**Background**

Small electronics shops and test labs pot and seal parts with two-part epoxy, polyurethane or silicone. Mixing by hand wastes resin and gives uneven beads. We want a floor-standing gantry dispensing machine that meters, mixes and lays the resin by program, sold from our catalogue at about 150 a year.

**Goals**

- Travel 500 x 500 x 100 mm; 500 mm/s across the table, 200 mm/s vertically, repeating within 0.1 mm.
- Carry 8 kg on the vertical axis, dispensing head included.
- Clear work 100 mm high, and dispense down to 20 mm above the table. The table carries 500 N.
- Deliver 2 to 8 cm³/s at any volume ratio from 1:1 to 10:1.
- Hold 7 litres of resin, 0.7 litre of hardener and 4 litres of flushing solvent, filled from no higher than 950 mm.
- Build cost under €10,000, for a catalogue price near €20,000.

**Constraints**

- Footprint at most 1,400 x 1,050 mm, height 1,800 mm, dry mass 300 kg. One person rolls it into place and levels it.
- Supply: 230 V, 50 Hz through an IEC C14 inlet, at most 700 W; compressed air at 6 bar through 8 mm tube.
- The vessels must stand 3 bar, the resin path 10 bar.
- Wetted parts meet amine hardener and ketone solvent.
- A leak below the vessels, up to a full resin charge, stays inside the machine and away from the electrics.
- The work area is open for loading by hand. Where the gantry's travel ends within reach, 25 mm stays free for fingers (ISO 13854).
- On emergency stop or power failure all motion stops and the head doesn't drop. Releasing the stop starts nothing.

The designer's answer:

**Fitting 500 mm of travel into the floor space**

The footprint decides the layout. A fixed gantry over a moving table is stiff, but a 500 mm table that travels 500 mm sweeps 1,000 mm. Of the 1,050 mm allowed, that leaves 50 mm for frame, finger gaps and controls. So the table stands still and the bridge travels. The depth then adds up: console 200, finger gap 29.5, post 101.6, travel 500, rear gap 29.3, frame 39.6, together 900 mm. The table part is 810 mm wide. The remaining 390 mm takes the console in front and the vessels behind it.

Vessels above the head would feed by gravity, but nobody could fill them from 950 mm. I put them on a deck at 480 mm, with their tops at 795 mm or lower, and pump the resin up.

Mass rules out a heavy base: a 25 mm steel plate under the table alone weighs 0.81 x 0.9 x 0.025 x 7,850 = 143 kg. I weld a skeleton of 38.1 mm square 304 tube and skin it with 1.52 mm sheet. Tubes that take threads have 6.35 mm walls, the others 3 mm. At 150 a year, sawing, laser cutting and folding need no press tools. Four levelling castors carry the machine.

The table is a 12.7 mm aluminium plate with a stainless cover bonded on, over two tubes 420 mm apart. With 500 N along a 450 mm line at mid-span, the bare plate sees 500 x 420/4 over 450 x 12.7²/6, or 4 MPa. It sags 0.15 mm and the tubes up to 0.2 mm more, so heights are taught with the fixture loaded. The side edges lie 173 mm outside the tubes' middles, and the guards under them hang only 2 mm above the moving cross member. With 500 N there, a 6.35 mm plate would sag 4.5 mm and press the guards onto it. At 12.7 mm the sag is 500 x 173² x (420 + 173)/(3 x 69,000 x 450 x 12.7³/12) = 0.6 mm. The tubes take 706 N down and 206 N up over 820 mm; as simply supported beams they add 0.7 mm. So the guards stay clear by 0.7 mm as drawn, at a cost of 12 kg and 6 mm of work height. Weld distortion can use that up, so the gap must be gauged on every frame, and the table packed up where it is short.

**Moving the bridge without racking it**

By estimate the bridge, carriage and full 8 kg come to 28 kg. At 2 m/s² that takes 56 N, and I allow 30 N for wipers and hoses. A 10 mm lead screw would have to turn at 3,000 rpm for 500 mm/s, where a stepper has little torque left. An 18-tooth HTD 5M pulley moves 90 mm a turn, so 333 rpm is enough. The Y motor holds 3 N·m; 90% of that at a 14.3 mm radius is 190 N. I count on 120 N at speed.

One belt on one side would twist the bridge whenever the head is at the far end. A motor with two shaft ends therefore drives a belt on each side through half shafts. Each tooth plate shifts 5.5 mm in its slots, more than one belt pitch, so both belts can be clamped with the bridge square.

The beam is a 6063 extrusion, 92 x 103.6 mm, with guide and belt ahead of its web and motor and cables behind. Milled from solid it would start at 20 kg and end near 4, so a die pays even at 117 m a year. The posts are 15.88 mm plate. For X, 11.4 kg at 2 m/s² needs 23 N; a 2 N·m motor gives 125 N peak, and I count on 80 N at speed. The head hangs 164 mm ahead of the web and puts 8 x 9.81 x 0.164 = 13 N·m on one 15 mm rail with two blocks.

At the travel limits the Y and X blocks are still 6.5 mm inside their rail ends. Polyurethane buffers stand 1 mm beyond the limits and should give about 3.2 mm at full speed, so the blocks stay on. The finger gap is then 29.3 - 1 - 3.2 = 25.1 mm, too close to call by estimate; if the buffers give more, they must be harder.

**A vertical axis that stays up**

On an 18-tooth belt pulley a 0.5 N·m spring-applied brake would hold only 0.5/0.0143 = 35 N, and the head weighs 78 N. On a 10 mm lead ball screw the same brake holds 2π x 0.5/0.010 = 314 N. The 1.2 N·m motor gives about 600 N through the screw at standstill, and I count on 300 N at speed. At 200 mm/s the screw turns at 1,200 rpm, driven 1:1 by a motor hung behind the module to keep it short.

**Metering and mixing**

One motor geared to two pumps fixes the ratio. Two gear pumps, 9 and 6 cm³ a turn, each with its own stepper and 10:1 reducer, give any ratio by their speeds. At 60 rpm and 10:1 they deliver 9 + 0.9 = 9.9 cm³/s. The larger pump needs 9 cm³ x 10 bar/2π = 1.4 N·m, and its drive gives 10.

A and B must not meet before the mixing tube. Each has a needle in a 303 valve body. A plain poppet of 5 mm diameter would feel 20 N at 10 bar. I use a spool with equal diameters at both ends, which pressure can't open and which draws a little resin back as it shuts. A motor turns the rotor in a throw-away tube, since a thin stream at 10:1 mixes poorly in a static one. The seals I specify for head and vessels are PTFE or EPDM, since ketone swells FKM.

The hose bundle is 38 mm thick and the beam's cable chain only 16 mm high. So the hoses climb a mast on the bridge and cross on an arm, with the crown near 1,550 mm. The X and Z motors' leads run in the chains and branch in a junction box inside the beam.

**Keeping resin away from the electrics**

A welded bulkhead parts the control gear from the pump bay. The bay's floor, welded tight to the tubes, is a bund of 352 x 821 x 38 mm, or 10.5 litres after the tray runners. The resin vessel, a 200 mm rolled shell with 4.76 mm wall, holds 8.5 litres brimful. At 3 bar its hoop stress is 0.3 x 190.5/(2 x 4.76) = 6 MPa. The flat 6.35 mm base works harder: taken as simply supported, it sees 1.24 x 0.3 x 95.25²/6.35² = 84 MPa. The outlet hole at its middle about doubles that, to 168 MPa; 304 yields at about 205.

**Building and servicing it**

The cabinet is welded and skinned first. The Y beds are shimmed level, then come rails, half shafts, motor and cross member, and the belts are clamped. Table and posts follow. Beam, Z module and valve are built on the bench and go on with dowels. Boom and chains are next, then vessels, pumps and electrics; panels and doors come last. The control plate is behind a screwed front panel, the pumps behind a latched side door.

**Check against the brief**

- Travel: met, 500 x 500 x 100 mm. Speeds: to be tested, as they rest on motor torque at speed.
- Repeatability 0.1 mm: to be tested. A full step is 0.45 mm, so it depends on microstepping.
- Payload 8 kg: drive and brake suffice by calculation; the loaded axis is to be tested.
- Work height and nozzle: met, 109 mm clear when raised and 9 mm when lowered.
- Table load: met by calculation, with the sag named above. At the side edges it takes 1.3 mm of the 2 mm between guards and cross member.
- Flow: 9.9 cm³/s by displacement at 10:1; the pressure drop with thick resin is to be tested. At 2 cm³/s and 10:1 the hardener pump turns at only 1.8 rpm; ratio accuracy there is to be tested.
- Vessels: met, 8.5, 0.86 and 4.6 litres brimful, filled at 795 mm or lower. The upper floats lie at 6.8 to 7.5 litres of resin and 3.7 to 4.1 litres of solvent, so their signal points are to be checked.
- Footprint and height: met without the hood, about 1,215 x 925 mm over latches and fittings, and 1,550 mm. With the hood they are to be worked out.
- Mass: about 250 kg by estimate without the hood, to be weighed with it. Rolling and levelling by one person are to be tested.
- Supply: a C14 inlet and an 8 mm air union, as asked. The power supplies give 48 x 10 + 24 x 6.5 = 636 W, so 700 W needs 91% efficiency at full output. To be measured; if the machine takes more, it needs a smaller motor supply.
- Pressures: the vessels' relief valves open at 3 bar and the pumps' bypasses at 10. The resin vessel's shell and base stand 3 bar by the sums above; the strength of lids, swing bolts and resin path is still to be calculated; proof tests to follow.
- Wetted parts: to be tested. The seals inside the bought pumps and valves, and the material of the hoses, must be confirmed. The relief valves are stainless, since the hardener's amine vapour can crack brass.
- Leak: the bund is large enough; its welds are to be tested with water, and so are the threads of the two castors under it, which go in with sealant. The pump motors, pressure sensors and solenoid valves stand above the bund but in the same bay, where a leak can drip on them: missed. Sheet covers must shed it into the bund; their shape round hoses and leads is to be worked out, and the parts' protection is then to be checked.
- Finger gap: met at both ends of the bridge's slots, 29.3 mm at the tighter one; the 25 mm on the buffers is to be tested. Missed in three places: under the lowered nozzle, where the dispensing height leaves only 9 mm; under the lowered slider's wings, with 22 mm; and at the X carriage's buffers, where 1 mm stays behind an 11 mm slot that a fingertip may enter. The hood named below must keep hands from all three.
- Stop: a safety relay drops two contactors in series, the brake sets, and restarting needs a reset and homing. Without current the bridge coasts: 3.5 J against 30 N of drag is about 0.12 m from full speed. To be tested.
- Cost: not costed; the parts list must be priced against the €10,000 before release. Steppers, belts, bought pumps and the lack of press tools serve it.

Some weak spots stay open. There are no encoders, so lost steps go unseen until homing; the program must home between work pieces, or the motors need encoders. The needles need air to shut and can stay open if it fails, so they must get spring-closed cylinders or an air reserve. The open beam twists most at mid-span and shifts the nozzle by some tenths of a millimetre; this repeats, but must be measured. At 1:1 the small hardener vessel needs frequent filling: at 8 cm³/s its 0.7 litre lasts 175 s, and I must ask the buyer if that is enough. The open bridge can push with 190 N, and nothing is rated for explosive vapour, so the user's risk assessment must cover both. First, though, the machine needs a clear hood over table and vessels, whose loading and filling doors stay locked until the axes stand still, and keep them still while either is open; its room, mass and cost are to be worked out. The brief wants the work area open, so the buyer has yet to agree to a loading door. Extraction must keep solvent vapour below its explosive limit and cut the power if it fails; its air flow is to be worked out, and parts that it can't keep clear must be rated for vapour.

**Hands under the bridge, solvent near the motors**

The hood, the extraction, the parts rated for vapour, the pump bay's covers and the needles' spring-closed cylinders or air reserve aren't in the model that follows. All of them hold up its release.

design.py (build123d, millimetres) builds the pieces and their assembly, and ends with product, the parts list, where each made piece names the folder of its shop programs. Its other words: bodies: what moves as one, the first standing still; joins: how the copies of a body hold; joints: a tree, each at 0 in the pose drawn; stops: copies that meet at the end of a range; couples: gears, screws, belts and cables; cables: drawn only; order: each copy with the way it comes from, and how far; show: about six seconds of the product at work; slings: cloth or cord fast to two bodies; carries: the load of its use; yearly: how many are made in a year; spec: the ratings, loads, sizes and flows of such a product; drives: what moves each axis; tools: tool points with their payload. Part 1 of 5:

FILE: design.py
"""Floor-standing gantry machine that meters, mixes and dispenses two-part resin: 500 x 500 x 100 travel."""
import math
from collections import namedtuple

from build123d import *


X, Y, Z = Vector(1, 0, 0), Vector(0, 1, 0), Vector(0, 0, 1)
CUT = Mode.SUBTRACT
LEAD_IN = 0.5
SHAFT_PRESS, WHEEL_PRESS, SEAT_PLAY, SHAFT_PLAY = 0.004, 0.01, 0.02, 0.02  # only a bearing's turning ring is tight: k5 on a shaft, M7 in a wheel; seats are H7
DOWEL, DOWEL_TIGHT, DOWEL_FREE = 5, 4.98, 5.02

# Stock
SKIN, BRACKET = 1.52, 2.66
P3_16, P1_4, P5_16, P3_8, P1_2, P5_8, P1 = 4.76, 6.35, 7.94, 9.53, 12.7, 15.88, 25.4  # inch plate
SHELL, TONGUE = P3_16, P3_16  # the tanks' shells bear the ears of the swing bolts
TUBE, TUBE_WALL, TAPPED_WALL = 38.1, 3, P1_4  # welded skeleton; tubes with threads in them have the thick wall

# Cabinet; the origin lies on the floor under its front left corner
WIDTH, DEPTH, BAY = 1200, 900, 810
UNDER, DECK, RIM = 90, 480, 800
MIDDLE = BAY / 2
BORDER = SKIN + TUBE
INSET = SKIN + TUBE / 2
END_GAP = 2  # a tube's end stops short of the skin's bend
POST_FOOT, SLOT_PLAY = 742, 2
NOTCH_Z = POST_FOOT - SLOT_PLAY  # the side walls are cut down to here for the cross member
TABLE_THICK, TABLE_EDGE, TABLE_TUBE_X = P1_2, 18, 195  # a thinner plate would sag at its edges until the guards touch the cross member
FRONT_PANEL, FRONT_OPENING, GUSSET = (35, 765, 128, 755), (45, 755, 138, 745), 30
LOWER_PANEL, LOWER_OPENING = (805, 1164, 125, 443), (830, 1136, 152, 418)
PANEL_SCREW_INSET = 13
FAN_X, FAN_Z, FAN_PITCH, FAN_HOLE, FAN_DEPTH = 147, 438, 105, 116, 25
VENT_SLOT, VENT_PITCH, VENT_GRID, VENT_AT = (60, 6), (75, 14), (3, 9), (200, 160)  # rear panel
CASTOR_X, CASTOR_Y, CASTOR_PAD, CASTOR_TURNS = 40, 62, 60, (125, 55, 80, 260)
CASTOR_Z = UNDER + SKIN - P1_2  # the pads reach through the floor and bear on the tubes
INLET_AT, EARTH_Y, EARTH_Z = (80, 330), (60, 85), 250  # mains and earth in the left wall, on the dry side
AIR_INLET_AT = (958, 338)  # in the back wall
BULKHEAD_X = BAY - BORDER  # it parts the control gear from the pump bay
ENTRY_AT, ENTRY_PITCH, ENTRY_CABLES = (520, 400), (20, 16), ((3, 3, 3, 3, 3), (0, 0, 6, 5, 6), (4, 4, 4, 6, 6))  # their diameters, row by row from below

# Console and doors
CONSOLE_DEPTH, CONSOLE_FRONT, CONSOLE_TILT = 200, 820, 17
CONSOLE_BACK = CONSOLE_FRONT + (CONSOLE_DEPTH - 2 * SKIN) * math.tan(math.radians(CONSOLE_TILT))
JAMB, JAMB_WALL, JAMB_TOP = (12.7, 25.4), 1.5, 815
CONSOLE_OPENING = (BAY + JAMB[0], WIDTH - SKIN - JAMB[0], DECK + 3, RIM)
SIDE_OPENING = (BORDER, DEPTH - BORDER, UNDER + BORDER, DECK - BORDER)
DOOR_GAP, HINGE_GAP, DOOR_LIP, DOOR_SWING = 3, 4, 12, 104
DOOR_PUSH = 1.5  # the tongue draws a door in this far against its bumper
TONGUE_SIZE, TONGUE_RAMP, RAMP_ANGLE = (45, 22), 2.5, 22
PIVOT, HINGE_INSET, LATCH_INSET, LATCH_RISE = (9, 7), 45, 50, (20, 60)
SCREEN_AT, SCREEN_CUTOUT = (950, 110), (192, 138)  # across, and up the slope
KEY_AT = [(830, 55 + 52 * k) for k in range(3)]
SELECTOR_AT, BUTTON_AT, STOP_AT = [(1090, 45), (1090, 110)], (1152, 45), (1152, 110)
HATCH_AT = (120, 567)  # from the console into the cabinet

# Guides and belts: 15 mm profile rail, HTD 5M belt 15 wide on 18 teeth, NEMA 23 motors
GUIDE_HEIGHT, RAIL_HEIGHT, RAIL_PITCH, RAIL_LENGTH, BLOCK_HOLES, BLOCK_OFFSET = 24, 12.5, 60, 630, 26, 30
RAIL_WIDTH, DATUM = 15, (3, 1.5)  # each rail is pushed against a shoulder, so wide and so high
BUFFER_SIZE, BUFFER_STUD, BUFFER_GAP = (16, 15), 8, 1  # at full speed and load a buffer gives 3.2, and the blocks stay on their rails
TEETH, BELT_PITCH, BELT_WIDTH, BELT_BACK, PULLEY_D, PULLEY_WIDTH = 18, 5, 15, 1.7, 27.5, 18
BELT_R = PULLEY_D / 2 + BELT_BACK
IDLER_COLLAR, TENSION_TRAVEL, PHASE_TRAVEL = 1.5, 8, BELT_PITCH + 0.5
BELT_OFFSET = IDLER_COLLAR + PULLEY_WIDTH / 2
IDLER_FLOAT = 0.2  # an idler's screw clamps its sleeve, not its bearings
SLEEVE_LENGTH = IDLER_COLLAR + PULLEY_WIDTH + IDLER_FLOAT
GROOVE, GROOVE_DEPTH, CLAMP_LENGTH = 3.3, 2.2, 44
MOTOR_HOLES, MOTOR_PILOT, SHAFT_D, FLAT = 47.14, 38.1, 8, 0.5
X_RANGE, Z_RANGE = (-10, 490), (-80, 20)

# Y stage under the table
POST_FRONT, POST_DEPTH = 552, 101.6
FINGER_GAP = 29.5  # between the bridge and each end of its slot; the 25 of ISO 13854 stay when it runs into its buffers
Y_RANGE = tuple(CONSOLE_DEPTH + FINGER_GAP - POST_FRONT + y for y in (0, 500))
BRIDGE_Y = POST_FRONT + POST_DEPTH / 2
BRIDGE_SPAN, MEMBER_SCREWS, MEMBER_DOWELS = BAY - 2 * P5_8, (-30, 0, 30), (-43, 43)
BED_TOP = POST_FOOT - GUIDE_HEIGHT
BED_X, BED_WIDTH, BED_LENGTH, Y_RAIL_X, BED_SUNK, SHIM = 12, 76.2, 656, 45, 7.5, 1
BEARER_TOP = BED_TOP - P1 - SHIM
BED_Y = BRIDGE_Y + sum(Y_RANGE) / 2
BED_SCREWS, BED_SIDE_SCREWS = (-270, -90, 90, 270), (300, 320)
BED_SIDE = BED_X + BED_WIDTH
Y_SHAFT_Y, Y_SHAFT_Z, Y_IDLER_Y = 145, POST_FOOT - BELT_R, 852
Y_BELT_X = BED_SIDE + P1_2 + BELT_OFFSET
SIDE_PLATE_Z, BEARING_PLATE_Y, IDLER_PLATE_Y, JACK_Y = (696, 741), (128, 237), (820, 872), 832
Y_MOTOR_LENGTH, Y_MOTOR_SHAFT, ANGLE, ANGLE_LENGTH = 112, 30, 63.5, 60
Y_MOTOR_X = MIDDLE - Y_MOTOR_LENGTH / 2
Y_COUPLING_X, HALF_SHAFT_X, HALF_SHAFT_D = Y_MOTOR_X - Y_MOTOR_SHAFT - 1, (86, 317), 12.7
SHAFT_BLOCK_X, SHAFT_BLOCK_SIZE, SHAFT_BLOCK_FOOT, SHAFT_SHOULDER = 272, (16, 34, 16), 8, (11.5, 2)
HALF_SHAFT_ENDS = (Y_BELT_X + PULLEY_WIDTH / 2 + 8 - HALF_SHAFT_X[0], HALF_SHAFT_X[1] - SHAFT_BLOCK_X + SHAFT_SHOULDER[1])
Y_SENSOR_X, Y_FLAG_OFFSET, TOOTH_PLATE_WIDTH = 76, -33, 32

# X beam
BEAM_Z, BEAM_FRONT, BEAM_WALL, WEB_Y, WEB = (1060, 1152), 550, 3.5, 572, 5
BEAM_BACK = POST_FRONT + POST_DEPTH
BEAM_BOSSES = [(556, WEB_Y, 1138, 1149), (WEB_Y + WEB, 586, 1063, 1088), (629, BEAM_BACK, 1063, 1074)]
BEAM_SCREWS, BEAM_DOWELS = [(569.5, 1144), (580, 1070), (646, 1068)], [(560.5, 1144), (634.5, 1068.5)]
X_STOP_Y, X_STOP_SCREWS, X_STOP_FOOT, X_BUFFER_RISE = 543, (-24, 0, 24), (14, 60), -16
KEEPER_Y, KEEPER_SIZE, KEEPER_SCREWS = 562, (40, 12), 24
STRIP_Y, STRIP_Z, STRIP_BEVEL, STRIP_WALL = 532, (1062, 1150), (5, 9), 2
CARRIAGE_X = 130
X_RAIL_X, X_RAIL_Z = CARRIAGE_X + sum(X_RANGE) / 2, 1083
X_BELT_Z, X_IDLER_X, X_MOTOR_X, X_FLAG_OFFSET = 1117.5, 40, 735, -46
CARRIAGE_BACK, CARRIAGE_PLATE, CARRIAGE_LENGTH = WEB_Y - GUIDE_HEIGHT, 8, 124
WING, WING_Z, WING_DOWEL_X = 12, (1054, 1158), 12
CLAMP_HEIGHT, CLAMP_DEPTH, CAP_THICK = 20, 21.5, 3
POST_CABLE_AT, POST_CABLE_HOLE, BEAM_SLOT_X = (622, 1078), 18, 118
X_CHAIN = dict(high=16, wide=35, radius=50, fixed=150, moving=120, bend=462)
X_CHAIN_Y = 620
JUNCTION_SIZE = (80, 36, 28)  # where the trunk cable branches inside the beam

# Z module
Z_WIDTH, Z_BACK, Z_SIDE_FRONT, Z_SIDE_WALL, Z_BACK_WALL = 70, 530, 487, 4, 8
Z_BOTTOM, Z_TOP, Z_COVER_Y, Z_COVER_WIDTH = 980, 1270, 465, 44
Z_COVER, Z_LEAD_X, Z_LEAD_Z = 3.04, 24.5, 1173
Z_BASE_Y = Z_BACK - Z_BACK_WALL
SCREW_Y, SCREW_LEAD, Z_CENTRES = 482, 10, 82.5  # 12 mm ball screw and HTD 3M belt
DRIVE_Z, DRIVE_SHELF, DRIVE_WIDTH, BRAKE_HEIGHT, TAIL_FLOAT = (1220, 1245), 8, 60, 22, 0.3
BOX_BACK, BOX_BOTTOM, BOX_GROOVES = 596, 1181, (552, 574)
Z_RAIL_Z, Z_RAIL_LENGTH, Z_BLOCK_Z, Z_SENSOR_X, Z_FLAG_Z = 1105, 170, 1134, 19.5, 1169.5
SLIDER_Z, SLIDER_WING_TOP, SLIDER_FRONT, SLIDER_FACE, SLIDER_STEP = (1092, 1176), 1154, 467, 458, 486
BUFFER_RING, BUFFER_SEAT = (24, 15, 6), (25, 4.5)  # one ring lies on the foot, one in the slider's top
NUT_D, NUT_LENGTH, NUT_FLANGE, NUT_HOLES = 24, 24, 10, (27.7, 16)
HEAD_PLATE_Z, HEAD_SCREWS, HEAD_Z = (1085, 1195), (58, 40), 1124
HOSE_BAR_X, HOSE_BAR_Z = 28, (1136, 1392)

# Mixing valve; heights from the underside of its body
NOZZLE_Y, VALVE_Z, VALVE_WIDTH, VALVE_FRONT, VALVE_HEIGHT = 408, 1088, 68, -30, 46
VALVE_BACK = SLIDER_FACE - P5_16 - NOZZLE_Y
NEEDLE_Z, NEEDLE_LIFT, CHAMBER_D, CHAMBER_X, PORT_D, PASSAGE_D, OUTLET_R, INLET_X = 26, 5, 7, 9, 4.5, 2.8, 7, 26
SOCKET_DEPTH, SOCKET_THREAD, NUT_THREAD, NUT_PITCH, FLUSH_Z, FLUSH_CHECK = 13, 9, 24, 1.5, 18, (5.48, 20)
STEM_D, LIP_SEAL_D, LIP_SEAL, NEEDLE_SEALS = 5, 9, 2.5, (17, 30, 32.5)  # the seals begin so far from the mixer's axis
NEEDLE_TIP, NEEDLE_WAIST, WAIST_D, NEEDLE_FLATS = 15, (20.5, 22.6, 27.5, 29.6), 2.6, (4, 3)
SEAL_BLOCK, SEAL_LENGTH, SPIGOT_D, CYLINDER_HOLES, ROD_D, ROD_PROUD = 25, 13, 12, 16.3, 6, 3.5
SPIGOT, BUSH_X, CYLINDER_X = VALVE_WIDTH / 2 - NEEDLE_SEALS[0] - LIP_SEAL, NEEDLE_SEALS[2] + LIP_SEAL, VALVE_WIDTH / 2 + SEAL_LENGTH
BUSH_BORES, BUSH_GUIDE = (STEM_D + 0.1, ROD_D + 0.1), 3
MIXER_SHAFT_Z, JOURNAL_D, COLLAR, DRAIN_Z, WEEP_Y = (3, 64), 6, (8.5, 4), 17, 22
DRIVE_D, DRIVE_FLAT, DETENT_Z, DETENT_D, GRIND_STOCK = 4.5, 0.8, (8.4, 10.2), 3.7, 0.1  # the shaft's end for the throw-away rotor
PILLAR_Y, PILLAR_HEIGHT, MIXER_PLATE, MIXER_LENGTH = 23, 32, (26, 56), 185
MIXER_NUT_BORE, MIXER_NUT_SIZE, MIXER_NUT_FLATS, CHECK_HEIGHT, LEVER_Z = 14.5, (30, 22), 27, 21, 39  # the nut takes a 27 spanner
MIXER_BEARING_Z, GUARD_Z, KEY_HOLE = VALVE_HEIGHT - 14, VALVE_HEIGHT - 2, 5.5
MIXER_MOTOR_Z = VALVE_HEIGHT + PILLAR_HEIGHT + P3_16

# Boom
MAST_X, MAST_D, MAST_WALL, MAST_SOCKET = 845, 25.4, 2, 30
FOOT_SIZE, FOOT_Z = (53, 40), (756, 815)
BOOM_BLOCK, BOOM_TOP, BOOM_TAIL, BOOM_SWING = (54, 38, 36), 1479, 19, 200
ARM_D, ARM_START, ARM_END, ARM_RISE, ARM_CUBE = 12.7, 16, 388, 25, 25
BUNDLE_D, BUNDLE_X, BUNDLE_Y, BUNDLE_Z, BUNDLE_ON_ARM = 38, 876, 590, (860, 1235), 243
TRUNK_D, TRUNK_Y = 9, 605  # the cable down the right post
MAST_TIES, BAR_TIES, POST_TIES = (950, 1144, 1182), (1372, 1308), (883, 1016)
Y_CHAIN = dict(high=26, wide=60, radius=125, fixed=495, moving=585, bend=690)
Y_CHAIN_X, DECK_SLOT_Y, DECK_HOLE_AT = 846, 445, (935, 560)

# Vessels
TANK_A, TANK_A_D, TANK_A_BOLTS = (1010, 390), 200, (45, 135, 225, 315)
TANK_C, TANK_C_D, TANK_C_BOLTS = (1052, 790), 150, (26, 146, 266)
TANK_B, TANK_B_D, TANK_B_HEIGHT, TANK_B_WALL, TANK_B_END = (1130, 612), 101.6, 140, 2, P1_2
TANK_TOP, TANK_RIM, TANK_FOOT, GASKET, GASKET_SQUEEZE = 795, 8, 19, 3, 0.45
LID_Z = TANK_TOP - P3_8
FLANGE_Z = LID_Z - GASKET + GASKET_SQUEEZE - P1_4
SWING_R, SWING_Z, EAR_GAP, EAR_HEIGHT, LID_EAR = 17, 718, 10, 22, (30, 26)
NUT_RECESS = (21, 1.5)  # an eye nut can't swing out of it until its lid has lifted and vented
FILLER_AT, REGULATOR_AT, RELIEF_AT, FILLER_THREAD, FLOAT_THREAD = (-10, -26), (-24, 16), (22, 12), 24, 22
FILLER_HEAD, FILLER_FLATS, FILLER_FLANGE, SLIDE_HEIGHT = (34, 20), 30, 7, 36  # the cap takes a 30 spanner
FLOAT_AT, B_FLOAT_AT = [(-30, 30), (8, 41)], (31, 120)  # in the lids; in the base of tank B by radius and angle

# Pump bay and electrical plate
PUMP_X, PUMP_Y, PUMP_RISE, PUMP_SPAN, PUMP_BRACKET, PUMP_PCD = 960, (390, 560), 40, 70, 80, 52
PUMP_LENGTHS, PUMP_FRONT, PUMP_BACK = {"Resin pump": 53, "Pump": 47}, 15, 20  # A gives 9 cc a turn and B 6: the gears between these plates are 18 and 12 wide
SILL = UNDER + BORDER
PUMP_Z, GEARMOTOR_HOLES, SENSOR_PORT, SENSOR_THREAD = SILL + TUBE + PUMP_RISE, (0, 90, 180, 270), -18, 11
TRAY_AT, TRAY_SIZE = (1070, 565), (162, 530, 20)  # EN 631, GN 2/4
RUNNER_LENGTH, RUNNER_SPACING = 175, 370
AIR_PLATE_Y, AIR_PLATE_SIZE, AIR_PLATE_FOOT = 770, (160, 250), 19
PLATE_X, PLATE_Z = (80, 720), (140, 690)
PLATE_Y = Y_SHAFT_Y - TUBE / 2 - P3_16
BOARD_SIZE, BOARD_HOLES, BOARD_AT, BOARD_THICK, STANDOFF = (90, 64), (82, 56), (655, 570), 1.6, 10
TAB_HEIGHT = 12
BOARD_PLUGS = {"supply": -28, "inputs": 13.5, "brake": -20, "valves": 16}

# Threads: pitch, clearance hole, counterbore
METRIC = {3: (0.5, 3.4, 6.5), 4: (0.7, 4.5, 8), 5: (0.8, 5.5, 10), 6: (1, 6.6, 11), 8: (1.25, 9, 15), 12: (1.75, 13.5, 20)}
CLINCH_HOLE = {4: 5.4, 5: 6.4}
G1_8, G1_4 = (9.728, 0.907), (13.157, 1.337)  # ISO 228 pipe threads


def at(x, y, z, up=Z, along=None):
    """A place: its origin, the way of its z and the way of its x."""
    return Plane((x, y, z), x_dir=along or (Y if abs(up.X) > 0.9 else X), z_dir=up).location


def on(bases, *places):
    """Each of the places on each of the bases."""
    return [base * place for base in (bases if isinstance(bases, list) else [bases]) for place in places]


def grid(dx, dy, z=0, up=Z):
    return [at(i * dx / 2, j * dy / 2, z, up) for i in (-1, 1) for j in (-1, 1)]


def ring(radius, angles, z=0, up=Z):
    return [Rot(0, 0, angle) * at(radius, 0, z, up) for angle in angles]


def sides(x):
    """x and its mirror image about the middle of the table, each with the way toward that middle."""
    return [(x, X), (BAY - x, -X)]


def corners(box, inset):
    x0, x1, z0, z1 = box
    return [(x, z) for x in (x0 + inset, x1 - inset) for z in (z0 + inset, z1 - inset)]


def rail_holes(length):
    count = int(length // RAIL_PITCH) + 1
    return [RAIL_PITCH * (k - (count - 1) / 2) for k in range(count)]


# Frames that several pieces stand in
LOW_Z, DECK_Z, TOP_Z, BEARER_Z = UNDER + INSET, DECK - INSET, RIM - TUBE / 2, BEARER_TOP - TUBE / 2
SLOPE = Pos(0, 2 * SKIN, CONSOLE_FRONT) * Rot(CONSOLE_TILT, 0, 0)
DOORS = [(Pos(CONSOLE_OPENING[0], 0, CONSOLE_OPENING[2]), CONSOLE_OPENING),
         (Pos(WIDTH, SIDE_OPENING[0], SIDE_OPENING[2]) * Rot(0, 0, 90), SIDE_OPENING)]
HINGES = [door * Pos(*PIVOT, z) for door, (_, _, z0, z1) in DOORS for z in (HINGE_INSET, z1 - z0 - HINGE_INSET)]
LATCHES = [door * at(u1 - u0 - LATCH_INSET, 0, (z1 - z0) / 2 + rise, -Y) for (door, (u0, u1, z0, z1)), rise in zip(DOORS, LATCH_RISE)]
CASTORS = [Pos(x, y, CASTOR_Z) for y in (CASTOR_Y, DEPTH - CASTOR_Y) for x in (CASTOR_X, WIDTH - CASTOR_X)]
SWIVELS = [castor * Rot(0, 0, turn) for castor, turn in zip(CASTORS, CASTOR_TURNS)]
FAN = at(FAN_X, -SKIN, FAN_Z, -Y)
GUARDS = [at(x, DEPTH / 2, RIM, Z, way) for x, way in sides(TABLE_EDGE)]
BEDS = [at(x, BED_Y, BED_TOP, Z, way) for x, way in sides(BED_X)]
Y_RAILS = [at(x, BED_Y, BED_TOP, Z, Y) for x, _ in sides(Y_RAIL_X)]
Y_BLOCKS = [at(x, BRIDGE_Y + k * BLOCK_OFFSET, BED_TOP, Z, Y) for x, _ in sides(Y_RAIL_X) for k in (-1, 1)]
Y_MOTOR = at(Y_MOTOR_X, Y_SHAFT_Y, Y_SHAFT_Z, -X, Z)
Y_PULLEYS = [at(x, Y_SHAFT_Y, Y_SHAFT_Z, way, Z) for x, way in sides(Y_BELT_X)]
Y_COUPLINGS = [at(x, Y_SHAFT_Y, Y_SHAFT_Z, way, Z) for x, way in sides(Y_COUPLING_X)]
Y_IDLERS = [at(x, Y_IDLER_Y, Y_SHAFT_Z, way) for x, way in sides(BED_SIDE + P1_2)]
SIDE_PLATES = [Pos(x, 0, 0) for x in (BED_SIDE, BAY - BED_SIDE - P1_2)]
SHAFT_ENDS = [at(x, Y_SHAFT_Y, Y_SHAFT_Z, way, Z) for x, way in sides(BED_SIDE + P1_2)]
SHAFT_BLOCKS = [at(x, Y_SHAFT_Y, Y_SHAFT_Z, way, Z) for x, way in sides(SHAFT_BLOCK_X)]
BUFFER_ROOM = BUFFER_SIZE[1] + BUFFER_GAP
LUGS = [at(x, y, POST_FOOT + P5_8 / 2, way, Z) for x, _ in sides(TABLE_TUBE_X)
        for y, way in ((POST_FRONT + Y_RANGE[0] - BUFFER_ROOM, Y), (BEAM_BACK + Y_RANGE[1] + BUFFER_ROOM, -Y))]
X_STOPS = [at(x, X_STOP_Y, sum(STRIP_Z) / 2, Z, way) for x, way in sides(P5_8)]
X_STOP_REACH = [x - P5_8 - CARRIAGE_LENGTH / 2 - BUFFER_ROOM for x in (CARRIAGE_X + X_RANGE[0], BAY - CARRIAGE_X - X_RANGE[1])]
KEEPER = Pos(X_MOTOR_X + KEEPER_SCREWS / 2, KEEPER_Y, BEAM_BOSSES[0][2])
X_RAIL = at(X_RAIL_X, WEB_Y, X_RAIL_Z, -Y)
X_BLOCKS = [at(CARRIAGE_X + k * BLOCK_OFFSET, WEB_Y, X_RAIL_Z, -Y) for k in (-1, 1)]
X_MOTOR = at(X_MOTOR_X, WEB_Y + WEB, X_BELT_Z, -Y, Z)
X_PULLEY = at(X_MOTOR_X, WEB_Y - BELT_OFFSET, X_BELT_Z, -Y, Z)
IDLERS = [*Y_IDLERS, at(X_IDLER_X, WEB_Y, X_BELT_Z, -Y)]
JUNCTION = at(MIDDLE, WEB_Y + WEB, X_BELT_Z, Y)
X_CLAMP = Pos(CARRIAGE_X, CARRIAGE_BACK, X_BELT_Z + PULLEY_D / 2)
Z_RAIL, Z_BLOCK = (at(CARRIAGE_X, Z_BASE_Y, z, -Y, Z) for z in (Z_RAIL_Z, Z_BLOCK_Z))
Z_AXIS = at(CARRIAGE_X, SCREW_Y, 0, Z, -Y)
Z_MOTOR = at(CARRIAGE_X, SCREW_Y + Z_CENTRES, DRIVE_Z[1] - DRIVE_SHELF, Z, -X)
Z_PULLEYS = [Z_AXIS * Pos(0, 0, DRIVE_Z[1]), Z_MOTOR * Pos(0, 0, DRIVE_SHELF)]
FLAGS = [at(Y_SENSOR_X, BRIDGE_Y + Y_FLAG_OFFSET, BED_TOP, Z, -Y), at(CARRIAGE_X + X_FLAG_OFFSET, WEB_Y, X_BELT_Z, -Y),
         at(CARRIAGE_X + Z_SENSOR_X, Z_BASE_Y, Z_FLAG_Z, -Y, -Z)]
SENSORS = [Pos(home) * flag for home, flag in zip((Y * Y_RANGE[0], X * X_RANGE[0], Z * Z_RANGE[1]), FLAGS)]
VALVE = Pos(CARRIAGE_X, NOZZLE_Y, VALVE_Z)
NEEDLES = [VALVE * at(0, 0, NEEDLE_Z, way, -Z) for way in (-X, X)]
MIXER = VALVE * Rot(0, 0, -45)  # the key reaches its coupling between a pillar and an inlet
FLUSH_VALVE = VALVE * at(0, VALVE_FRONT, FLUSH_Z, -Y)
FLUSH_INLETS = on(FLUSH_VALVE, at(15, 40, 14, X, Y), at(-15, 24, 14, -X, Y))
CHECK_VALVES = [VALVE * at(k * INLET_X, 0, VALVE_HEIGHT, Z, X * k) for k in (-1, 1)]
INLET_VALVES = on(CHECK_VALVES, Pos(0, 0, CHECK_HEIGHT))
MAST_FOOT = Pos(MAST_X, BRIDGE_Y, FOOT_Z[0])
BOOM = Pos(MAST_X, BRIDGE_Y, BOOM_TOP - BOOM_BLOCK[2]) * Rot(0, 0, BOOM_SWING)
MAST_Z = (FOOT_Z[1] - 1.5 * MAST_SOCKET, BOOM_TOP - BOOM_BLOCK[2] + MAST_SOCKET)
X_CHAIN_AT = Pos(0, X_CHAIN_Y, BEAM_Z[1])
Y_CHAIN_AT = Pos(Y_CHAIN_X, 0, DECK) * Rot(0, 0, 90)
X_CHAIN_SHELF = BEAM_Z[1] + 2 * X_CHAIN["radius"]
A_AT, B_AT, C_AT = (Pos(*xy, DECK) for xy in (TANK_A, TANK_B, TANK_C))
LIDS = [Pos(*xy, TANK_TOP) for xy in (TANK_A, TANK_C)]
B_TOP = B_AT * Pos(0, 0, TANK_B_HEIGHT)
B_FLOAT = B_AT * Rot(0, 0, B_FLOAT_AT[1]) * at(B_FLOAT_AT[0], 0, 0, -Z)
SWINGS = [tank * Rot(0, 0, angle) * Pos(math.sqrt(d ** 2 - EAR_GAP ** 2) / 2 + SWING_R, 0, SWING_Z - DECK)
          for tank, d, angles in ((A_AT, TANK_A_D, TANK_A_BOLTS), (C_AT, TANK_C_D, TANK_C_BOLTS)) for angle in angles]
OUTLETS = [tank * at(0, 0, 0, -Z, -Y) for tank in (A_AT, B_AT, C_AT)]
PUMP_SETS = [Pos(PUMP_X, y, PUMP_Z) for y in PUMP_Y]
GEARMOTORS, PUMPS = (on(PUMP_SETS, at(k * PUMP_SPAN / 2, 0, 0, X, Z)) for k in (-1, 1))
AIR_PLATE = Pos(PUMP_X, AIR_PLATE_Y, SILL + TUBE)
AIR_FACE = AIR_PLATE * at(P3_16 - AIR_PLATE_FOOT, 0, 0, X)
REGULATORS = on(AIR_FACE, Pos(42, 170, 0), Pos(-42, 55, 0))
REGULATOR_HOLES = [Pos(x, 25, 0) for x in (-27, 27)]
MAINS_INLET, AIR_INLET = at(0, *INLET_AT, -X), at(AIR_INLET_AT[0], DEPTH, AIR_INLET_AT[1], Y)
ENTRY = at(BULKHEAD_X, *ENTRY_AT, X)
BOARD = at(BOARD_AT[0], PLATE_Y - STANDOFF, BOARD_AT[1], -Y)
EARTHS = [at(SKIN, y, EARTH_Z, X) for y in EARTH_Y]
EARTH_TABS = [*(door * at(65, SKIN, 170, Y, Z) for door, _ in DOORS), at(BAY, 48, 690, X, Z), at(WIDTH - INSET - 6, BORDER, 260, Y, Z)]  # on each door, and beside it
BUNDLE_OVER = Vector(-0.94, -0.1, 0.33).normalized()
ARM_NORMAL = BUNDLE_OVER.cross(X.rotate(Axis.Z, BOOM_SWING)).normalized()
BUNDLE_ARCH = [at(795, 515, 1409, Vector(-0.7, -0.25, 0.65), Vector(0.25, -0.7, 0)),
               at(*(BOOM * Pos(BUNDLE_ON_ARM, 0, ARM_RISE)).position + ARM_NORMAL * (BUNDLE_D + ARM_D) / 2, BUNDLE_OVER, ARM_NORMAL),
               at(464, 470, 1529, Vector(-1, -0.25, 0.18), Vector(0.25, -1, 0))]
BUNDLE_DROP = (CARRIAGE_X + HOSE_BAR_X, SLIDER_FACE - P5_16 - P1_4 - BUNDLE_D / 2 - 0.5)
BUNDLE_BEND = at(BUNDLE_DROP[0] + 18, BUNDLE_DROP[1] - 6, 1446, Vector(-0.54, 0.18, -1), Vector(1, 3, 0))
SCREEN = SLOPE * Pos(*SCREEN_AT, 0)
SCREEN_CLAMPS = [SCREEN * Pos(0, y, 0) * Rot(0, 0, turn) * Pos(SCREEN_CUTOUT[0] / 2, 0, -SKIN) for y in (-35, 25) for turn in (0, 180)]

# Cable ways with a rubber edge: length, width and corner of the hole, the wall, and the hole's middle on the wall's face
GROMMETS = {
    "Slot grommet": (50, 64, 12, SKIN, [Pos(Y_CHAIN_X, DECK_SLOT_Y, DECK)]),
    "Deck grommet": (30, 30, 15, SKIN, [Pos(*DECK_HOLE_AT, DECK)]),
    "Hatch grommet": (130, 130, 20, SKIN, [at(BAY, *HATCH_AT, X)]),
    "Cable entry": (112, 56, 8, SKIN, [ENTRY]),
    "Beam grommet": (44, 18, 9, BEAM_WALL, [Pos(BEAM_SLOT_X, X_CHAIN_Y, BEAM_Z[1])]),
    "Web grommet": (14, 14, 7, WEB, [SENSORS[1] * Pos(13, 0, 0)]),
    "Box grommet": (14, 14, 7, SKIN, [at(CARRIAGE_X - 18, BOX_BACK, BOX_BOTTOM + 25, Y)]),
    "Lead grommet": (8, 8, 4, Z_BACK_WALL, [at(CARRIAGE_X + k * Z_LEAD_X, Z_BACK, Z_LEAD_Z, Y) for k in (-1, 1)]),
}

# Units on the electrical plate: width, height, depth, and their middles
UNITS = {
    "Stepper driver": (34, 106, 76, [(130 + 58 * k, 570) for k in range(5)]),
    "Motion controller": (150, 100, 36, [(500, 570)]),
    "PLC": (130, 90, 75, [(330, 400)]),
    "Mixer driver": (50, 90, 40, [(448, 400)]),
    "Logic supply": (160, 97, 30, [(580, 400)]),
    "Motor supply": (215, 115, 50, [(580, 240)]),
}
DIN_RAIL, DIN_LENGTH = at(270, PLATE_Y, 240, -Y), 340
DIN_UNITS = {  # last: their places along the rail
    "Breaker": (36, 82, 66, [-130]),
    "Terminal block": (96, 56, 42, [-58]),
    "Contactor": (45, 75, 78, [22, 72]),
    "Safety relay": (22.5, 99, 112, [125]),
}

# Dowels: length, how far each reaches behind the joint, and the joints. A place's z points the way that its dowel comes from
DOWELS = {
    "Member dowel": (24, 24 - P5_8, [at(x, BRIDGE_Y + y, POST_FOOT + P5_8 / 2, -way) for x, way in sides(P5_8) for y in MEMBER_DOWELS]),
    "Beam dowel": (24, 24 - P5_8, [at(x, y, z, -way) for x, way in sides(P5_8) for y, z in BEAM_DOWELS]),
    "Wing dowel": (24, Z_BACK_WALL - 1, [at(CARRIAGE_X + WING_DOWEL_X, Z_BACK, z, Y) for z in WING_Z]),
    "Head dowel": (20, 6, [at(CARRIAGE_X + k * HEAD_SCREWS[0] / 2, SLIDER_FACE, HEAD_Z, -Y) for k in (-1, 1)]),
}

# Screws. grip: how much of the shank passes through plain holes. A place's z points out of the work.
Screws = namedtuple("Screws", "kind size length grip places")
CAP, BUTTON, SET = "ISO4762", "ISO7380", "ISO4026"
BLOCK_GRID = grid(BLOCK_HOLES, BLOCK_HOLES)
MOTOR_GRID = grid(MOTOR_HOLES, MOTOR_HOLES, -5, -Z)
RAIL_SEAT = RAIL_HEIGHT - 5.3
ON_FLAT = SHAFT_D / 2 - FLAT + 5
JACK_HEAD_Y = Y_IDLER_Y - 5 / 2 - 25  # its tip bears on the idler's screw
SCREWS = {
    "Front panel screw": Screws(BUTTON, 4, 8, SKIN, [at(x, -SKIN, z, -Y) for x, z in corners(FRONT_PANEL, PANEL_SCREW_INSET)]),
    "Rear panel screw": Screws(BUTTON, 4, 8, SKIN, [at(x, DEPTH + SKIN, z, Y) for x, z in corners(FRONT_PANEL, PANEL_SCREW_INSET)]),
    "Fan screw": Screws(BUTTON, 4, 35, SKIN + FAN_DEPTH + 3.2, on(FAN, *grid(FAN_PITCH, FAN_PITCH, 1.6))),
    "Latch screw": Screws(BUTTON, 3, 5, SKIN, on(LATCHES, *(at(0, y, -SKIN, -Z) for y in (-25, -50)))),
    "Tongue screw": Screws(BUTTON, 4, 10, TONGUE + 1, on(LATCHES, at(0, 0, -DOOR_LIP - SKIN - TONGUE - 1, -Z))),
    "Inlet screw": Screws(BUTTON, 4, 10, 3, on(MAINS_INLET, *(at(x, 0, 3) for x in (-21, 21)))),
    "Screen screw": Screws(CAP, 4, 20, 4, on(SCREEN_CLAMPS, at(6, 0, -20, -Z))),
    "Table screw": Screws(CAP, 5, 8, TUBE_WALL, [at(x, DEPTH / 2 + y, RIM - TUBE_WALL, -Z) for x, _ in sides(TABLE_TUBE_X) for y in (-350, 0, 350)]),
    "Guard screw": Screws(BUTTON, 4, 6, SKIN, on(GUARDS, *(at(15, y, -SKIN, -Z) for y in (-380, 0, 380)))),
    "Bed screw": Screws(CAP, 6, 25, P1 + SHIM - BED_SUNK, [at(x, BED_Y + y, BED_TOP - BED_SUNK) for x, _ in sides(INSET) for y in BED_SCREWS]),
    "Y rail screw": Screws(CAP, 4, 16, RAIL_SEAT, on(Y_RAILS, *(Pos(x, 0, RAIL_SEAT) for x in rail_holes(RAIL_LENGTH)))),
    "Y block screw": Screws(CAP, 4, 16, 11.4, on(on(Y_BLOCKS, Pos(0, 0, GUIDE_HEIGHT + 11.4)), *BLOCK_GRID)),
    "Bearing plate screw": Screws(CAP, 5, 25, P1_2, [at(x, BED_Y - y, BED_TOP - P1 / 2, way) for x, way in sides(BED_SIDE + P1_2) for y in BED_SIDE_SCREWS]),
    "Idler plate screw": Screws(CAP, 5, 25, P1_2, [at(x, BED_Y + y, BED_TOP - P1 / 2, way) for x, way in sides(BED_SIDE + P1_2) for y in BED_SIDE_SCREWS]),
    "Y motor screw": Screws(CAP, 4, 12, 5, on(Y_MOTOR, *MOTOR_GRID)),
    "Angle screw": Screws(CAP, 5, 12, P1_4, [at(Y_MOTOR_X - 55, Y_SHAFT_Y + y, BEARER_TOP + P1_4) for y in (-9, 9)]),
    "Shaft block screw": Screws(CAP, 5, 14, SHAFT_BLOCK_FOOT, on(SHAFT_BLOCKS, *(at(BEARER_TOP + SHAFT_BLOCK_FOOT - Y_SHAFT_Z, y, -SHAFT_BLOCK_SIZE[0] / 2, X) for y in (-9, 9)))),
    "Jack screw": Screws(CAP, 4, 25, JACK_Y - JACK_HEAD_Y, on(SIDE_PLATES, at(P1_2 / 2, JACK_HEAD_Y, Y_SHAFT_Z, -Y))),
    "Y pulley screw": Screws(SET, 4, 5, 0, on(Y_PULLEYS, at(ON_FLAT, 0, 13, X))),
    "Y coupling screw": Screws(SET, 4, 5, 0, on(Y_COUPLINGS, *(at(ON_FLAT, 0, z, X) for z in (-9, 9)))),
    "Y idler screw": Screws(CAP, 5, 45, 45, on(Y_IDLERS, Pos(0, 0, SLEEVE_LENGTH + 1))),
    "Tooth plate screw": Screws(CAP, 4, 25, P5_8, on([Pos(x, BRIDGE_Y, POST_FOOT + P5_8) for x, _ in sides(Y_BELT_X)], *grid(23, 30))),
    "Y sensor screw": Screws(CAP, 3, 10, 4, on(SENSORS[0], *(Pos(0, y, 4) for y in (-8.2, 8.2)))),
    "Y flag screw": Screws(CAP, 3, 6, SKIN, on(FLAGS[0], *(at(x, -8, GUIDE_HEIGHT - SKIN, -Z) for x in (-3.25, 3.25)))),
    "Member screw": Screws(CAP, 6, 25, P5_8 - 6.5, [at(x, BRIDGE_Y + y, POST_FOOT + P5_8 / 2, -way) for x, way in sides(6.5) for y in MEMBER_SCREWS]),
    "Beam screw": Screws(CAP, 5, 20, P5_8 - 5.5, [at(x, y, z, -way) for x, way in sides(5.5) for y, z in BEAM_SCREWS]),
    "X stop screw": Screws(CAP, 4, 20, P5_8 - 4.5, on(X_STOPS, *(at(4.5 - P5_8, 0, z, -X) for z in X_STOP_SCREWS))),
    "Keeper screw": Screws(BUTTON, 3, 18, BEAM_Z[1] - BEAM_BOSSES[0][2], on(KEEPER, *(Pos(k * KEEPER_SCREWS / 2, 0, BEAM_Z[1] - BEAM_BOSSES[0][2]) for k in (-1, 1)))),
    "Strip screw": Screws(BUTTON, 4, 10, STRIP_WALL, [at(x, STRIP_Y, sum(STRIP_Z) / 2 + z, -Y) for x, _ in sides(P5_8 / 2) for z in (-18, 18)]),
    "Back cover screw": Screws(BUTTON, 4, 10, SKIN, [at(x, BEAM_BACK + SKIN, sum(BEAM_Z) / 2 + z, Y) for x, _ in sides(P5_8 / 2) for z in (-14, 34)]),
    "X rail screw": Screws(CAP, 4, 16, RAIL_SEAT, on(X_RAIL, *(Pos(x, 0, RAIL_SEAT) for x in rail_holes(RAIL_LENGTH)))),
    "X block screw": Screws(CAP, 4, 8, 3.5, on(on(X_BLOCKS, Pos(0, 0, GUIDE_HEIGHT + 3.5)), *BLOCK_GRID)),
    "X motor screw": Screws(CAP, 4, 10, 5, on(X_MOTOR, *MOTOR_GRID)),
    "X pulley screw": Screws(SET, 4, 5, 0, on(X_PULLEY, at(ON_FLAT, 0, 13, X))),
    "X idler screw": Screws(CAP, 5, 35, 35, on(IDLERS[2], Pos(0, 0, SLEEVE_LENGTH + 1))),
    "X clamp screw": Screws(CAP, 4, 12, 3.5, on(X_CLAMP, *(at(x, -3.5, -14, -Y) for x in (-9, 9)))),
    "X cap screw": Screws(CAP, 3, 10, BELT_BACK + CAP_THICK, on(X_CLAMP, *(Pos(x, 3.2, BELT_BACK + CAP_THICK) for x in (-16, 0, 16)))),
    "X sensor screw": Screws(CAP, 3, 8, 4, on(SENSORS[1], *(Pos(0, y, 4) for y in (-8.2, 8.2)))),
    "X flag screw": Screws(CAP, 3, 6, SKIN, on(FLAGS[1], *(at(x, -8, GUIDE_HEIGHT - SKIN, -Z) for x in (-3.25, 3.25)))),
    "Junction screw": Screws(CAP, 3, 6, 2, on(JUNCTION, *(Pos(0, k * (JUNCTION_SIZE[1] / 2 + 4), 2) for k in (-1, 1)))),
    "Wing screw": Screws(CAP, 5, 25, CARRIAGE_BACK - Z_BACK, [at(CARRIAGE_X + x, CARRIAGE_BACK, z, Y) for x in (-24, 24) for z in WING_Z]),
    "Z rail screw": Screws(CAP, 4, 14, RAIL_SEAT, on(Z_RAIL, *(Pos(x, 0, RAIL_SEAT) for x in rail_holes(Z_RAIL_LENGTH)))),
    "Z block screw": Screws(CAP, 4, 30, 25.5, on(Z_BLOCK * Pos(0, 0, GUIDE_HEIGHT + 25.5), *BLOCK_GRID)),
    "Z foot screw": Screws(CAP, 3, 10, 5, [at(CARRIAGE_X + x, Z_BACK - Z_BACK_WALL / 2 - 0.5, Z_BOTTOM + P3_8 - 5, -Z) for x in (-24, 0, 24)]),
    "Drive block screw": Screws(CAP, 4, 16, Z_BACK_WALL, [at(CARRIAGE_X + x, Z_BACK, DRIVE_Z[0] + 8, Y) for x in (-20, 20)]),
    "Z motor screw": Screws(CAP, 4, 12, 5, on(Z_MOTOR, *MOTOR_GRID)),
    "Z pulley screw": Screws(SET, 4, 5, 0, on(Z_PULLEYS, at(ON_FLAT, 0, 4.5, X))),
    "Spindle end screw": Screws(BUTTON, 5, 12, 1.5, on(Z_PULLEYS[0], Pos(0, 0, 20))),
    "Brake screw": Screws(CAP, 3, 10, 4, [at(CARRIAGE_X + x, SCREW_Y, DRIVE_Z[0] - 4, -Z) for x in (-21, 21)]),
    "Ball nut screw": Screws(CAP, 4, 20, NUT_FLANGE, on(Pos(CARRIAGE_X, SCREW_Y, SLIDER_Z[0]), *grid(*NUT_HOLES, -NUT_FLANGE, -Z))),
    "Z sensor screw": Screws(CAP, 3, 10, 4, on(SENSORS[2], *(Pos(0, y, 4) for y in (-8.2, 8.2)))),
    "Z flag screw": Screws(CAP, 3, 6, SKIN, on(FLAGS[2], *(at(x, -8, GUIDE_HEIGHT - SKIN, -Z) for x in (-3.25, 3.25)))),
    "Z cover screw": Screws(BUTTON, 3, 8, Z_COVER, [at(CARRIAGE_X + x, Z_COVER_Y - Z_COVER, z, -Y) for x in (-15, 15) for z in (Z_BOTTOM + P3_8 / 2, DRIVE_Z[1] - 8)]),
    "Motor box screw": Screws(BUTTON, 4, 12, BRACKET + SKIN, [at(CARRIAGE_X + x, BOX_BACK + BRACKET, DRIVE_Z[1] - DRIVE_SHELF / 2, Y) for x in (-13, 13)]),
    "X chain screw": Screws(BUTTON, 4, 10, 1.5 + BEAM_WALL, on(X_CHAIN_AT, *(Pos(X_CHAIN["fixed"] + 12, y, 1.5) for y in (-9, 9)))),
    "X chain end screw": Screws(BUTTON, 4, 10, 1.5 + BRACKET, [at(X_CHAIN["moving"] + 12, X_CHAIN_Y + y, X_CHAIN_SHELF + 1.5) for y in (-9, 9)]),
    "Head plate screw": Screws(CAP, 4, 12, 3.5, on(at(CARRIAGE_X, SLIDER_FACE - 3.5, HEAD_Z, -Y), *grid(*HEAD_SCREWS))),
    "Hose bar screw": Screws(CAP, 5, 14, P1_4, [at(CARRIAGE_X + HOSE_BAR_X, SLIDER_FACE - P5_16 - P1_4, z, -Y) for z in (1162, 1185)]),
    "Valve screw": Screws(CAP, 5, 50, 43, on(VALVE, *(at(x, VALVE_BACK - 43, 8, -Y) for x in (-21, 21)))),
    "Cylinder screw": Screws(CAP, 3, 40, SEAL_LENGTH + 22, on(NEEDLES, *(Pos(k * CYLINDER_HOLES / 2, k * CYLINDER_HOLES / 2, CYLINDER_X + 22) for k in (-1, 1)))),
    "Flush valve screw": Screws(CAP, 4, 35, 28, on(FLUSH_VALVE, *(Pos(x, 12, 28) for x in (-9, 9)))),
    "Pillar screw": Screws(CAP, 4, 45, PILLAR_HEIGHT + P3_16, on(VALVE, *(Pos(0, y, MIXER_MOTOR_Z) for y in (-PILLAR_Y, PILLAR_Y)))),
    "Mixer motor screw": Screws(CAP, 3, 8, P3_16, on(VALVE, *(at(0, y, MIXER_MOTOR_Z - P3_16, -Z) for y in (-12.5, 12.5)))),
    "Mixer coupling screw": Screws(SET, 3, 4, 0, on(MIXER, *(at(JOURNAL_D / 2 - FLAT + 4, 0, MIXER_SHAFT_Z[1] + z, X) for z in (-4, 6)))),
    "Mast foot screw": Screws(CAP, 6, 20, P5_8 - 6.5, [at(BAY - P5_8 + 6.5, BRIDGE_Y + y, z, -X) for y, z in ((-11, 777), (11, 777), (0, 803))]),
    "Mast screw": Screws(SET, 6, 6, 0, [*on(MAST_FOOT, *(at(0, MAST_D / 2 + 6, z, Y) for z in (26, 48))), BOOM * at(0, MAST_D / 2 + 6, 15, Y)]),
    "Arm screw": Screws(SET, 6, 6, 0, on(BOOM, *(at(x, ARM_D / 2 + 6, ARM_RISE, Y) for x in (ARM_START + 10, ARM_END - ARM_CUBE / 2)))),
    "Y chain screw": Screws(BUTTON, 4, 8, 1.5, on(Y_CHAIN_AT, *(Pos(Y_CHAIN["fixed"] + 12, y, 1.5) for y in (-9, 9)))),
    "Y chain end screw": Screws(BUTTON, 4, 8, 1.5, on(Y_CHAIN_AT, *(at(Y_CHAIN["moving"] + 12, y, FOOT_Z[0] - DECK - 1.5, -Z) for y in (-9, 9)))),
    "Tank A screw": Screws(CAP, 6, 8, SKIN, on(A_AT, *ring(TANK_A_D / 2 + 10, (0, 120, 240), -SKIN, -Z))),
    "Tank C screw": Screws(CAP, 6, 8, SKIN, on(C_AT, *ring(TANK_C_D / 2 + 10, (30, 150, 270), -SKIN, -Z))),
    "Tank B screw": Screws(CAP, 4, 6, SKIN, on(B_AT, *ring(34, (60, 180, 300), -SKIN, -Z))),
    "Swing pin": Screws(CAP, 8, 30, 30, on(SWINGS, at(0, -EAR_GAP / 2 - P3_16, 0, -Y))),
    "Pump bracket screw": Screws(CAP, 6, 12, P3_16, on(PUMP_SETS, *(Pos(0, y, P3_16 - PUMP_RISE) for y in (-28, 28)))),
    "Gearmotor screw": Screws(CAP, 5, 12, P3_16, on(GEARMOTORS, *ring(PUMP_PCD / 2, GEARMOTOR_HOLES, P3_16))),
    **{f"{name} screw": Screws(CAP, 6, length, long + P3_16, on(pump, *ring(PUMP_PCD / 2 + 4, (45, 135, 225, 315), long)))
       for (name, long), pump, length in zip(PUMP_LENGTHS.items(), PUMPS, (70, 60))},
    "Pump coupling screw": Screws(SET, 5, 6, 0, on(GEARMOTORS, *(at(12, 0, z, X) for z in (23, 47)))),
    "Air plate screw": Screws(CAP, 5, 10, P3_16, on(AIR_PLATE, *(Pos(3, y, P3_16) for y in (-60, 60)))),
    "Regulator screw": Screws(CAP, 4, 8, 3, on(on(REGULATORS, Pos(0, 0, 3)), *REGULATOR_HOLES)),
    "Manifold screw": Screws(CAP, 4, 8, 3, on(AIR_FACE, *(Pos(-42, 150 + y, 3) for y in (-41, 41)))),
    "Plate screw": Screws(CAP, 5, 10, P3_16, [at(MIDDLE + x, PLATE_Y, z, -Y) for x in (-290, 0, 290) for z in (LOW_Z + TUBE + 2, BEARER_Z)]),
    "DIN rail screw": Screws(BUTTON, 4, 6, 1, on(DIN_RAIL, *(Pos(k * (DIN_LENGTH / 2 - 10), 0, 1) for k in (-1, 1)))),
    "Board screw": Screws(CAP, 3, 6, BOARD_THICK, on(BOARD, *grid(*BOARD_HOLES, BOARD_THICK))),
    **{f"{name} screw": Screws(BUTTON, 4, 6, 2, [at(x, PLATE_Y - 2, z + k * (high / 2 + 6), -Y) for x, z in spots for k in (-1, 1)])
       for name, (_, high, _, spots) in UNITS.items()},
}


def behind(name, depth):
    """Places on the far side of the work, for the nuts of these screws."""
    return on(SCREWS[name].places, at(0, 0, -depth, -Z))


HOME = [Location()]
PLACES = {
    **{name: screws.places for name, screws in SCREWS.items()},
    **{name: on(joints, Pos(0, 0, -reach)) for name, (_, reach, joints) in DOWELS.items()},
    # Skeleton and skins
    "Base tube": [Pos(SKIN + END_GAP, y, LOW_Z) for y in (INSET, DEPTH - INSET)],
    "Cross tube": [at(x, BORDER, z, Z, Y) for x, z in ((INSET, LOW_Z), (BAY - INSET, LOW_Z), (WIDTH - INSET, LOW_Z), (BAY - INSET, DECK_Z), (WIDTH - INSET, DECK_Z))],
    "Pump tube": [at(PUMP_X, SKIN + END_GAP, LOW_Z + TUBE, Z, Y)],
    "Runner": [Pos(WIDTH - BORDER - RUNNER_LENGTH, TRAY_AT[1] + k * RUNNER_SPACING / 2, LOW_Z) for k in (-1, 1)],
    "Plate tube": [Pos(SKIN, Y_SHAFT_Y, LOW_Z + TUBE)],
    "Upright": [at(x, y, UNDER + BORDER, -X, Z) for x, _ in sides(INSET) for y in (INSET, DEPTH - INSET)],
    "Short upright": [at(WIDTH - INSET, y, UNDER + BORDER, -X, Z) for y in (INSET, DEPTH - INSET)],
    "Deck tube": [Pos(BAY - SKIN, y, DECK_Z) for y in (INSET, DEPTH - INSET)],
    "Rail tube": [at(x, BORDER, BEARER_Z, Z, Y) for x, _ in sides(INSET)],
    "Motor tube": [Pos(BORDER, Y_SHAFT_Y, BEARER_Z)],
    "Top tube": [Pos(SKIN + END_GAP, y, TOP_Z) for y in (INSET, DEPTH - INSET)],
    "Table tube": [at(x, BORDER, TOP_Z, Z, Y) for x, _ in sides(TABLE_TUBE_X)],
    "Floor": [Pos(0, 0, UNDER)], "Deck": [Pos(0, 0, DECK - SKIN)], "Front skin": HOME, "Back skin": HOME,
    "Inner wall": [Pos(BAY - SKIN, 0, 0)], "Bulkhead": [Pos(BULKHEAD_X - SKIN, 0, 0)], "Console hood": [SLOPE],
    "Jamb": [at(x, SKIN + JAMB[1] / 2, DECK, -X, Z) for x in (BAY + JAMB[0] / 2, WIDTH - SKIN - JAMB[0] / 2)],
    "Castor pad": CASTORS, "Castor fork": SWIVELS, "Castor wheel": SWIVELS, "Levelling foot": SWIVELS,
    # Panels and doors
    "Front panel": [at(0, 0, 0, -Y)], "Lower panel": [at(0, 0, 0, -Y)], "Rear panel": [at(0, DEPTH + SKIN, 0, -Y)],
    "Front clinch nut": behind("Front panel screw", 2 * SKIN),
    "Back clinch nut": behind("Rear panel screw", 2 * SKIN) + behind("Inlet screw", 3 + SKIN),
    "Deck clinch nut": behind("Y chain screw", 1.5 + SKIN),
    "Panel stud": [at(x, -SKIN, z, Y) for x, z in corners(LOWER_PANEL, PANEL_SCREW_INSET + 3)],
    "Panel nut": [at(x, SKIN, z, Y) for x, z in corners(LOWER_PANEL, PANEL_SCREW_INSET + 3)],
    "Fan guard": [FAN, FAN * at(0, 0, -SKIN - FAN_DEPTH, -Z)], "Fan frame": [FAN * Pos(0, 0, -SKIN)], "Fan impeller": [FAN * Pos(0, 0, -SKIN)],
    "Fan nut": behind("Fan screw", SKIN + FAN_DEPTH + 3.2),
    "Console door": [DOORS[0][0]], "Side door": [DOORS[1][0]], "Hinge post": HINGES, "Hinge leaf": HINGES,
    "Latch body": LATCHES, "Latch lever": LATCHES, "Latch tongue": on(LATCHES, Pos(0, 0, -DOOR_LIP - SKIN - TONGUE)),

    "Tongue washer": on(LATCHES, at(0, 0, -DOOR_LIP - SKIN - TONGUE, -Z)),
    "Door stop": on(LATCHES, at(LATCH_INSET, 0, -DOOR_LIP, Y)), "Door bumper": on(LATCHES, at(LATCH_INSET - 11, 0, -SKIN, -Z)),
    "Table plate": [Pos(MIDDLE, DEPTH / 2, RIM)], "Table cover": [Pos(MIDDLE, DEPTH / 2, RIM + TABLE_THICK)], "Side guard": GUARDS,
    # Console
    "Screen case": [SCREEN], "Screen glass": [SCREEN], "Screen clamp": SCREEN_CLAMPS,
    "Key": on(SLOPE, *(Pos(*xy, 0) for xy in KEY_AT)), "Key nut": on(SLOPE, *(at(*xy, -SKIN, -Z) for xy in KEY_AT)),
    "Selector body": on(SLOPE, *(Pos(*xy, 0) for xy in SELECTOR_AT)), "Selector knob": on(SLOPE, *(Pos(*xy, 0) for xy in SELECTOR_AT)),
    "Button body": [SLOPE * Pos(*BUTTON_AT, 0)], "Button cap": [SLOPE * Pos(*BUTTON_AT, 0)],
    "Stop body": [SLOPE * Pos(*STOP_AT, 0)], "Stop mushroom": [SLOPE * Pos(*STOP_AT, 0)],
    "Switch nut": on(SLOPE, *(at(*xy, -SKIN, -Z) for xy in (*SELECTOR_AT, BUTTON_AT, STOP_AT))),
    # Y stage
    "Bed": BEDS, "Y rail": Y_RAILS, "Y block": Y_BLOCKS,
    "Shim": on(SCREWS["Bed screw"].places, Pos(0, 0, -SCREWS["Bed screw"].grip)), "Buffer lug": LUGS,
    "Buffer": [*LUGS, *(stop * at(reach, 0, X_BUFFER_RISE, X) for stop, reach in zip(X_STOPS, X_STOP_REACH))],
    "Bearing plate": [SIDE_PLATES[0] * at(0, Y_SHAFT_Y, Y_SHAFT_Z, X)], "Right bearing plate": [SIDE_PLATES[1] * at(P1_2, Y_SHAFT_Y, Y_SHAFT_Z, X)],
    "Idler plate": on(SIDE_PLATES, at(0, Y_IDLER_Y, Y_SHAFT_Z, X)), "Shaft block": SHAFT_BLOCKS, "Shaft spacer": SHAFT_ENDS,
    "Motor angle": [at(Y_MOTOR_X, Y_SHAFT_Y, BEARER_TOP, Z, -X)], "Y stator": [Y_MOTOR], "Y rotor": [Y_MOTOR], "Y coupling": Y_COUPLINGS,
    "Half shaft": [at(x, Y_SHAFT_Y, Y_SHAFT_Z, way, Z) for x, way in sides(HALF_SHAFT_X[0])],
    **dict.fromkeys(("Shaft bearing inner", "Shaft bearing outer"), on(SHAFT_ENDS, Pos(0, 0, -7)) + SHAFT_BLOCKS),
    "Pulley": [*Y_PULLEYS, X_PULLEY], "Y belt": [at(x, Y_SHAFT_Y, Y_SHAFT_Z, X, Y) for x, _ in sides(Y_BELT_X)],
    "Idler sleeve": IDLERS, "Idler wheel": on(IDLERS, Pos(0, 0, BELT_OFFSET)),
    **dict.fromkeys(("Idler bearing inner", "Idler bearing outer"), on(IDLERS, Pos(0, 0, IDLER_COLLAR), Pos(0, 0, IDLER_COLLAR + PULLEY_WIDTH - 5))),
    "Idler washer": on(IDLERS, Pos(0, 0, SLEEVE_LENGTH)),
    "Slot washer": [idler * at(0, 0, -wall, -Z) for idler, wall in zip(IDLERS, (P1_2, P1_2, WEB))],
    "Idler nut": [idler * at(0, 0, -wall - 1, -Z) for idler, wall in zip(IDLERS, (P1_2, P1_2, WEB))],
    "Cross member": [Pos(MIDDLE, BRIDGE_Y, POST_FOOT)], "Tooth plate": [Pos(x, BRIDGE_Y, POST_FOOT - BELT_BACK) for x, _ in sides(Y_BELT_X)],
    "Home sensor": SENSORS, "Home flag": FLAGS,
    # Bridge
    "Left post": [Pos(0, POST_FRONT, POST_FOOT)], "Right post": [Pos(BAY - P5_8, POST_FRONT, POST_FOOT)],
    "Left stop": X_STOPS[:1], "Right stop": X_STOPS[1:], "Belt keeper": [KEEPER],
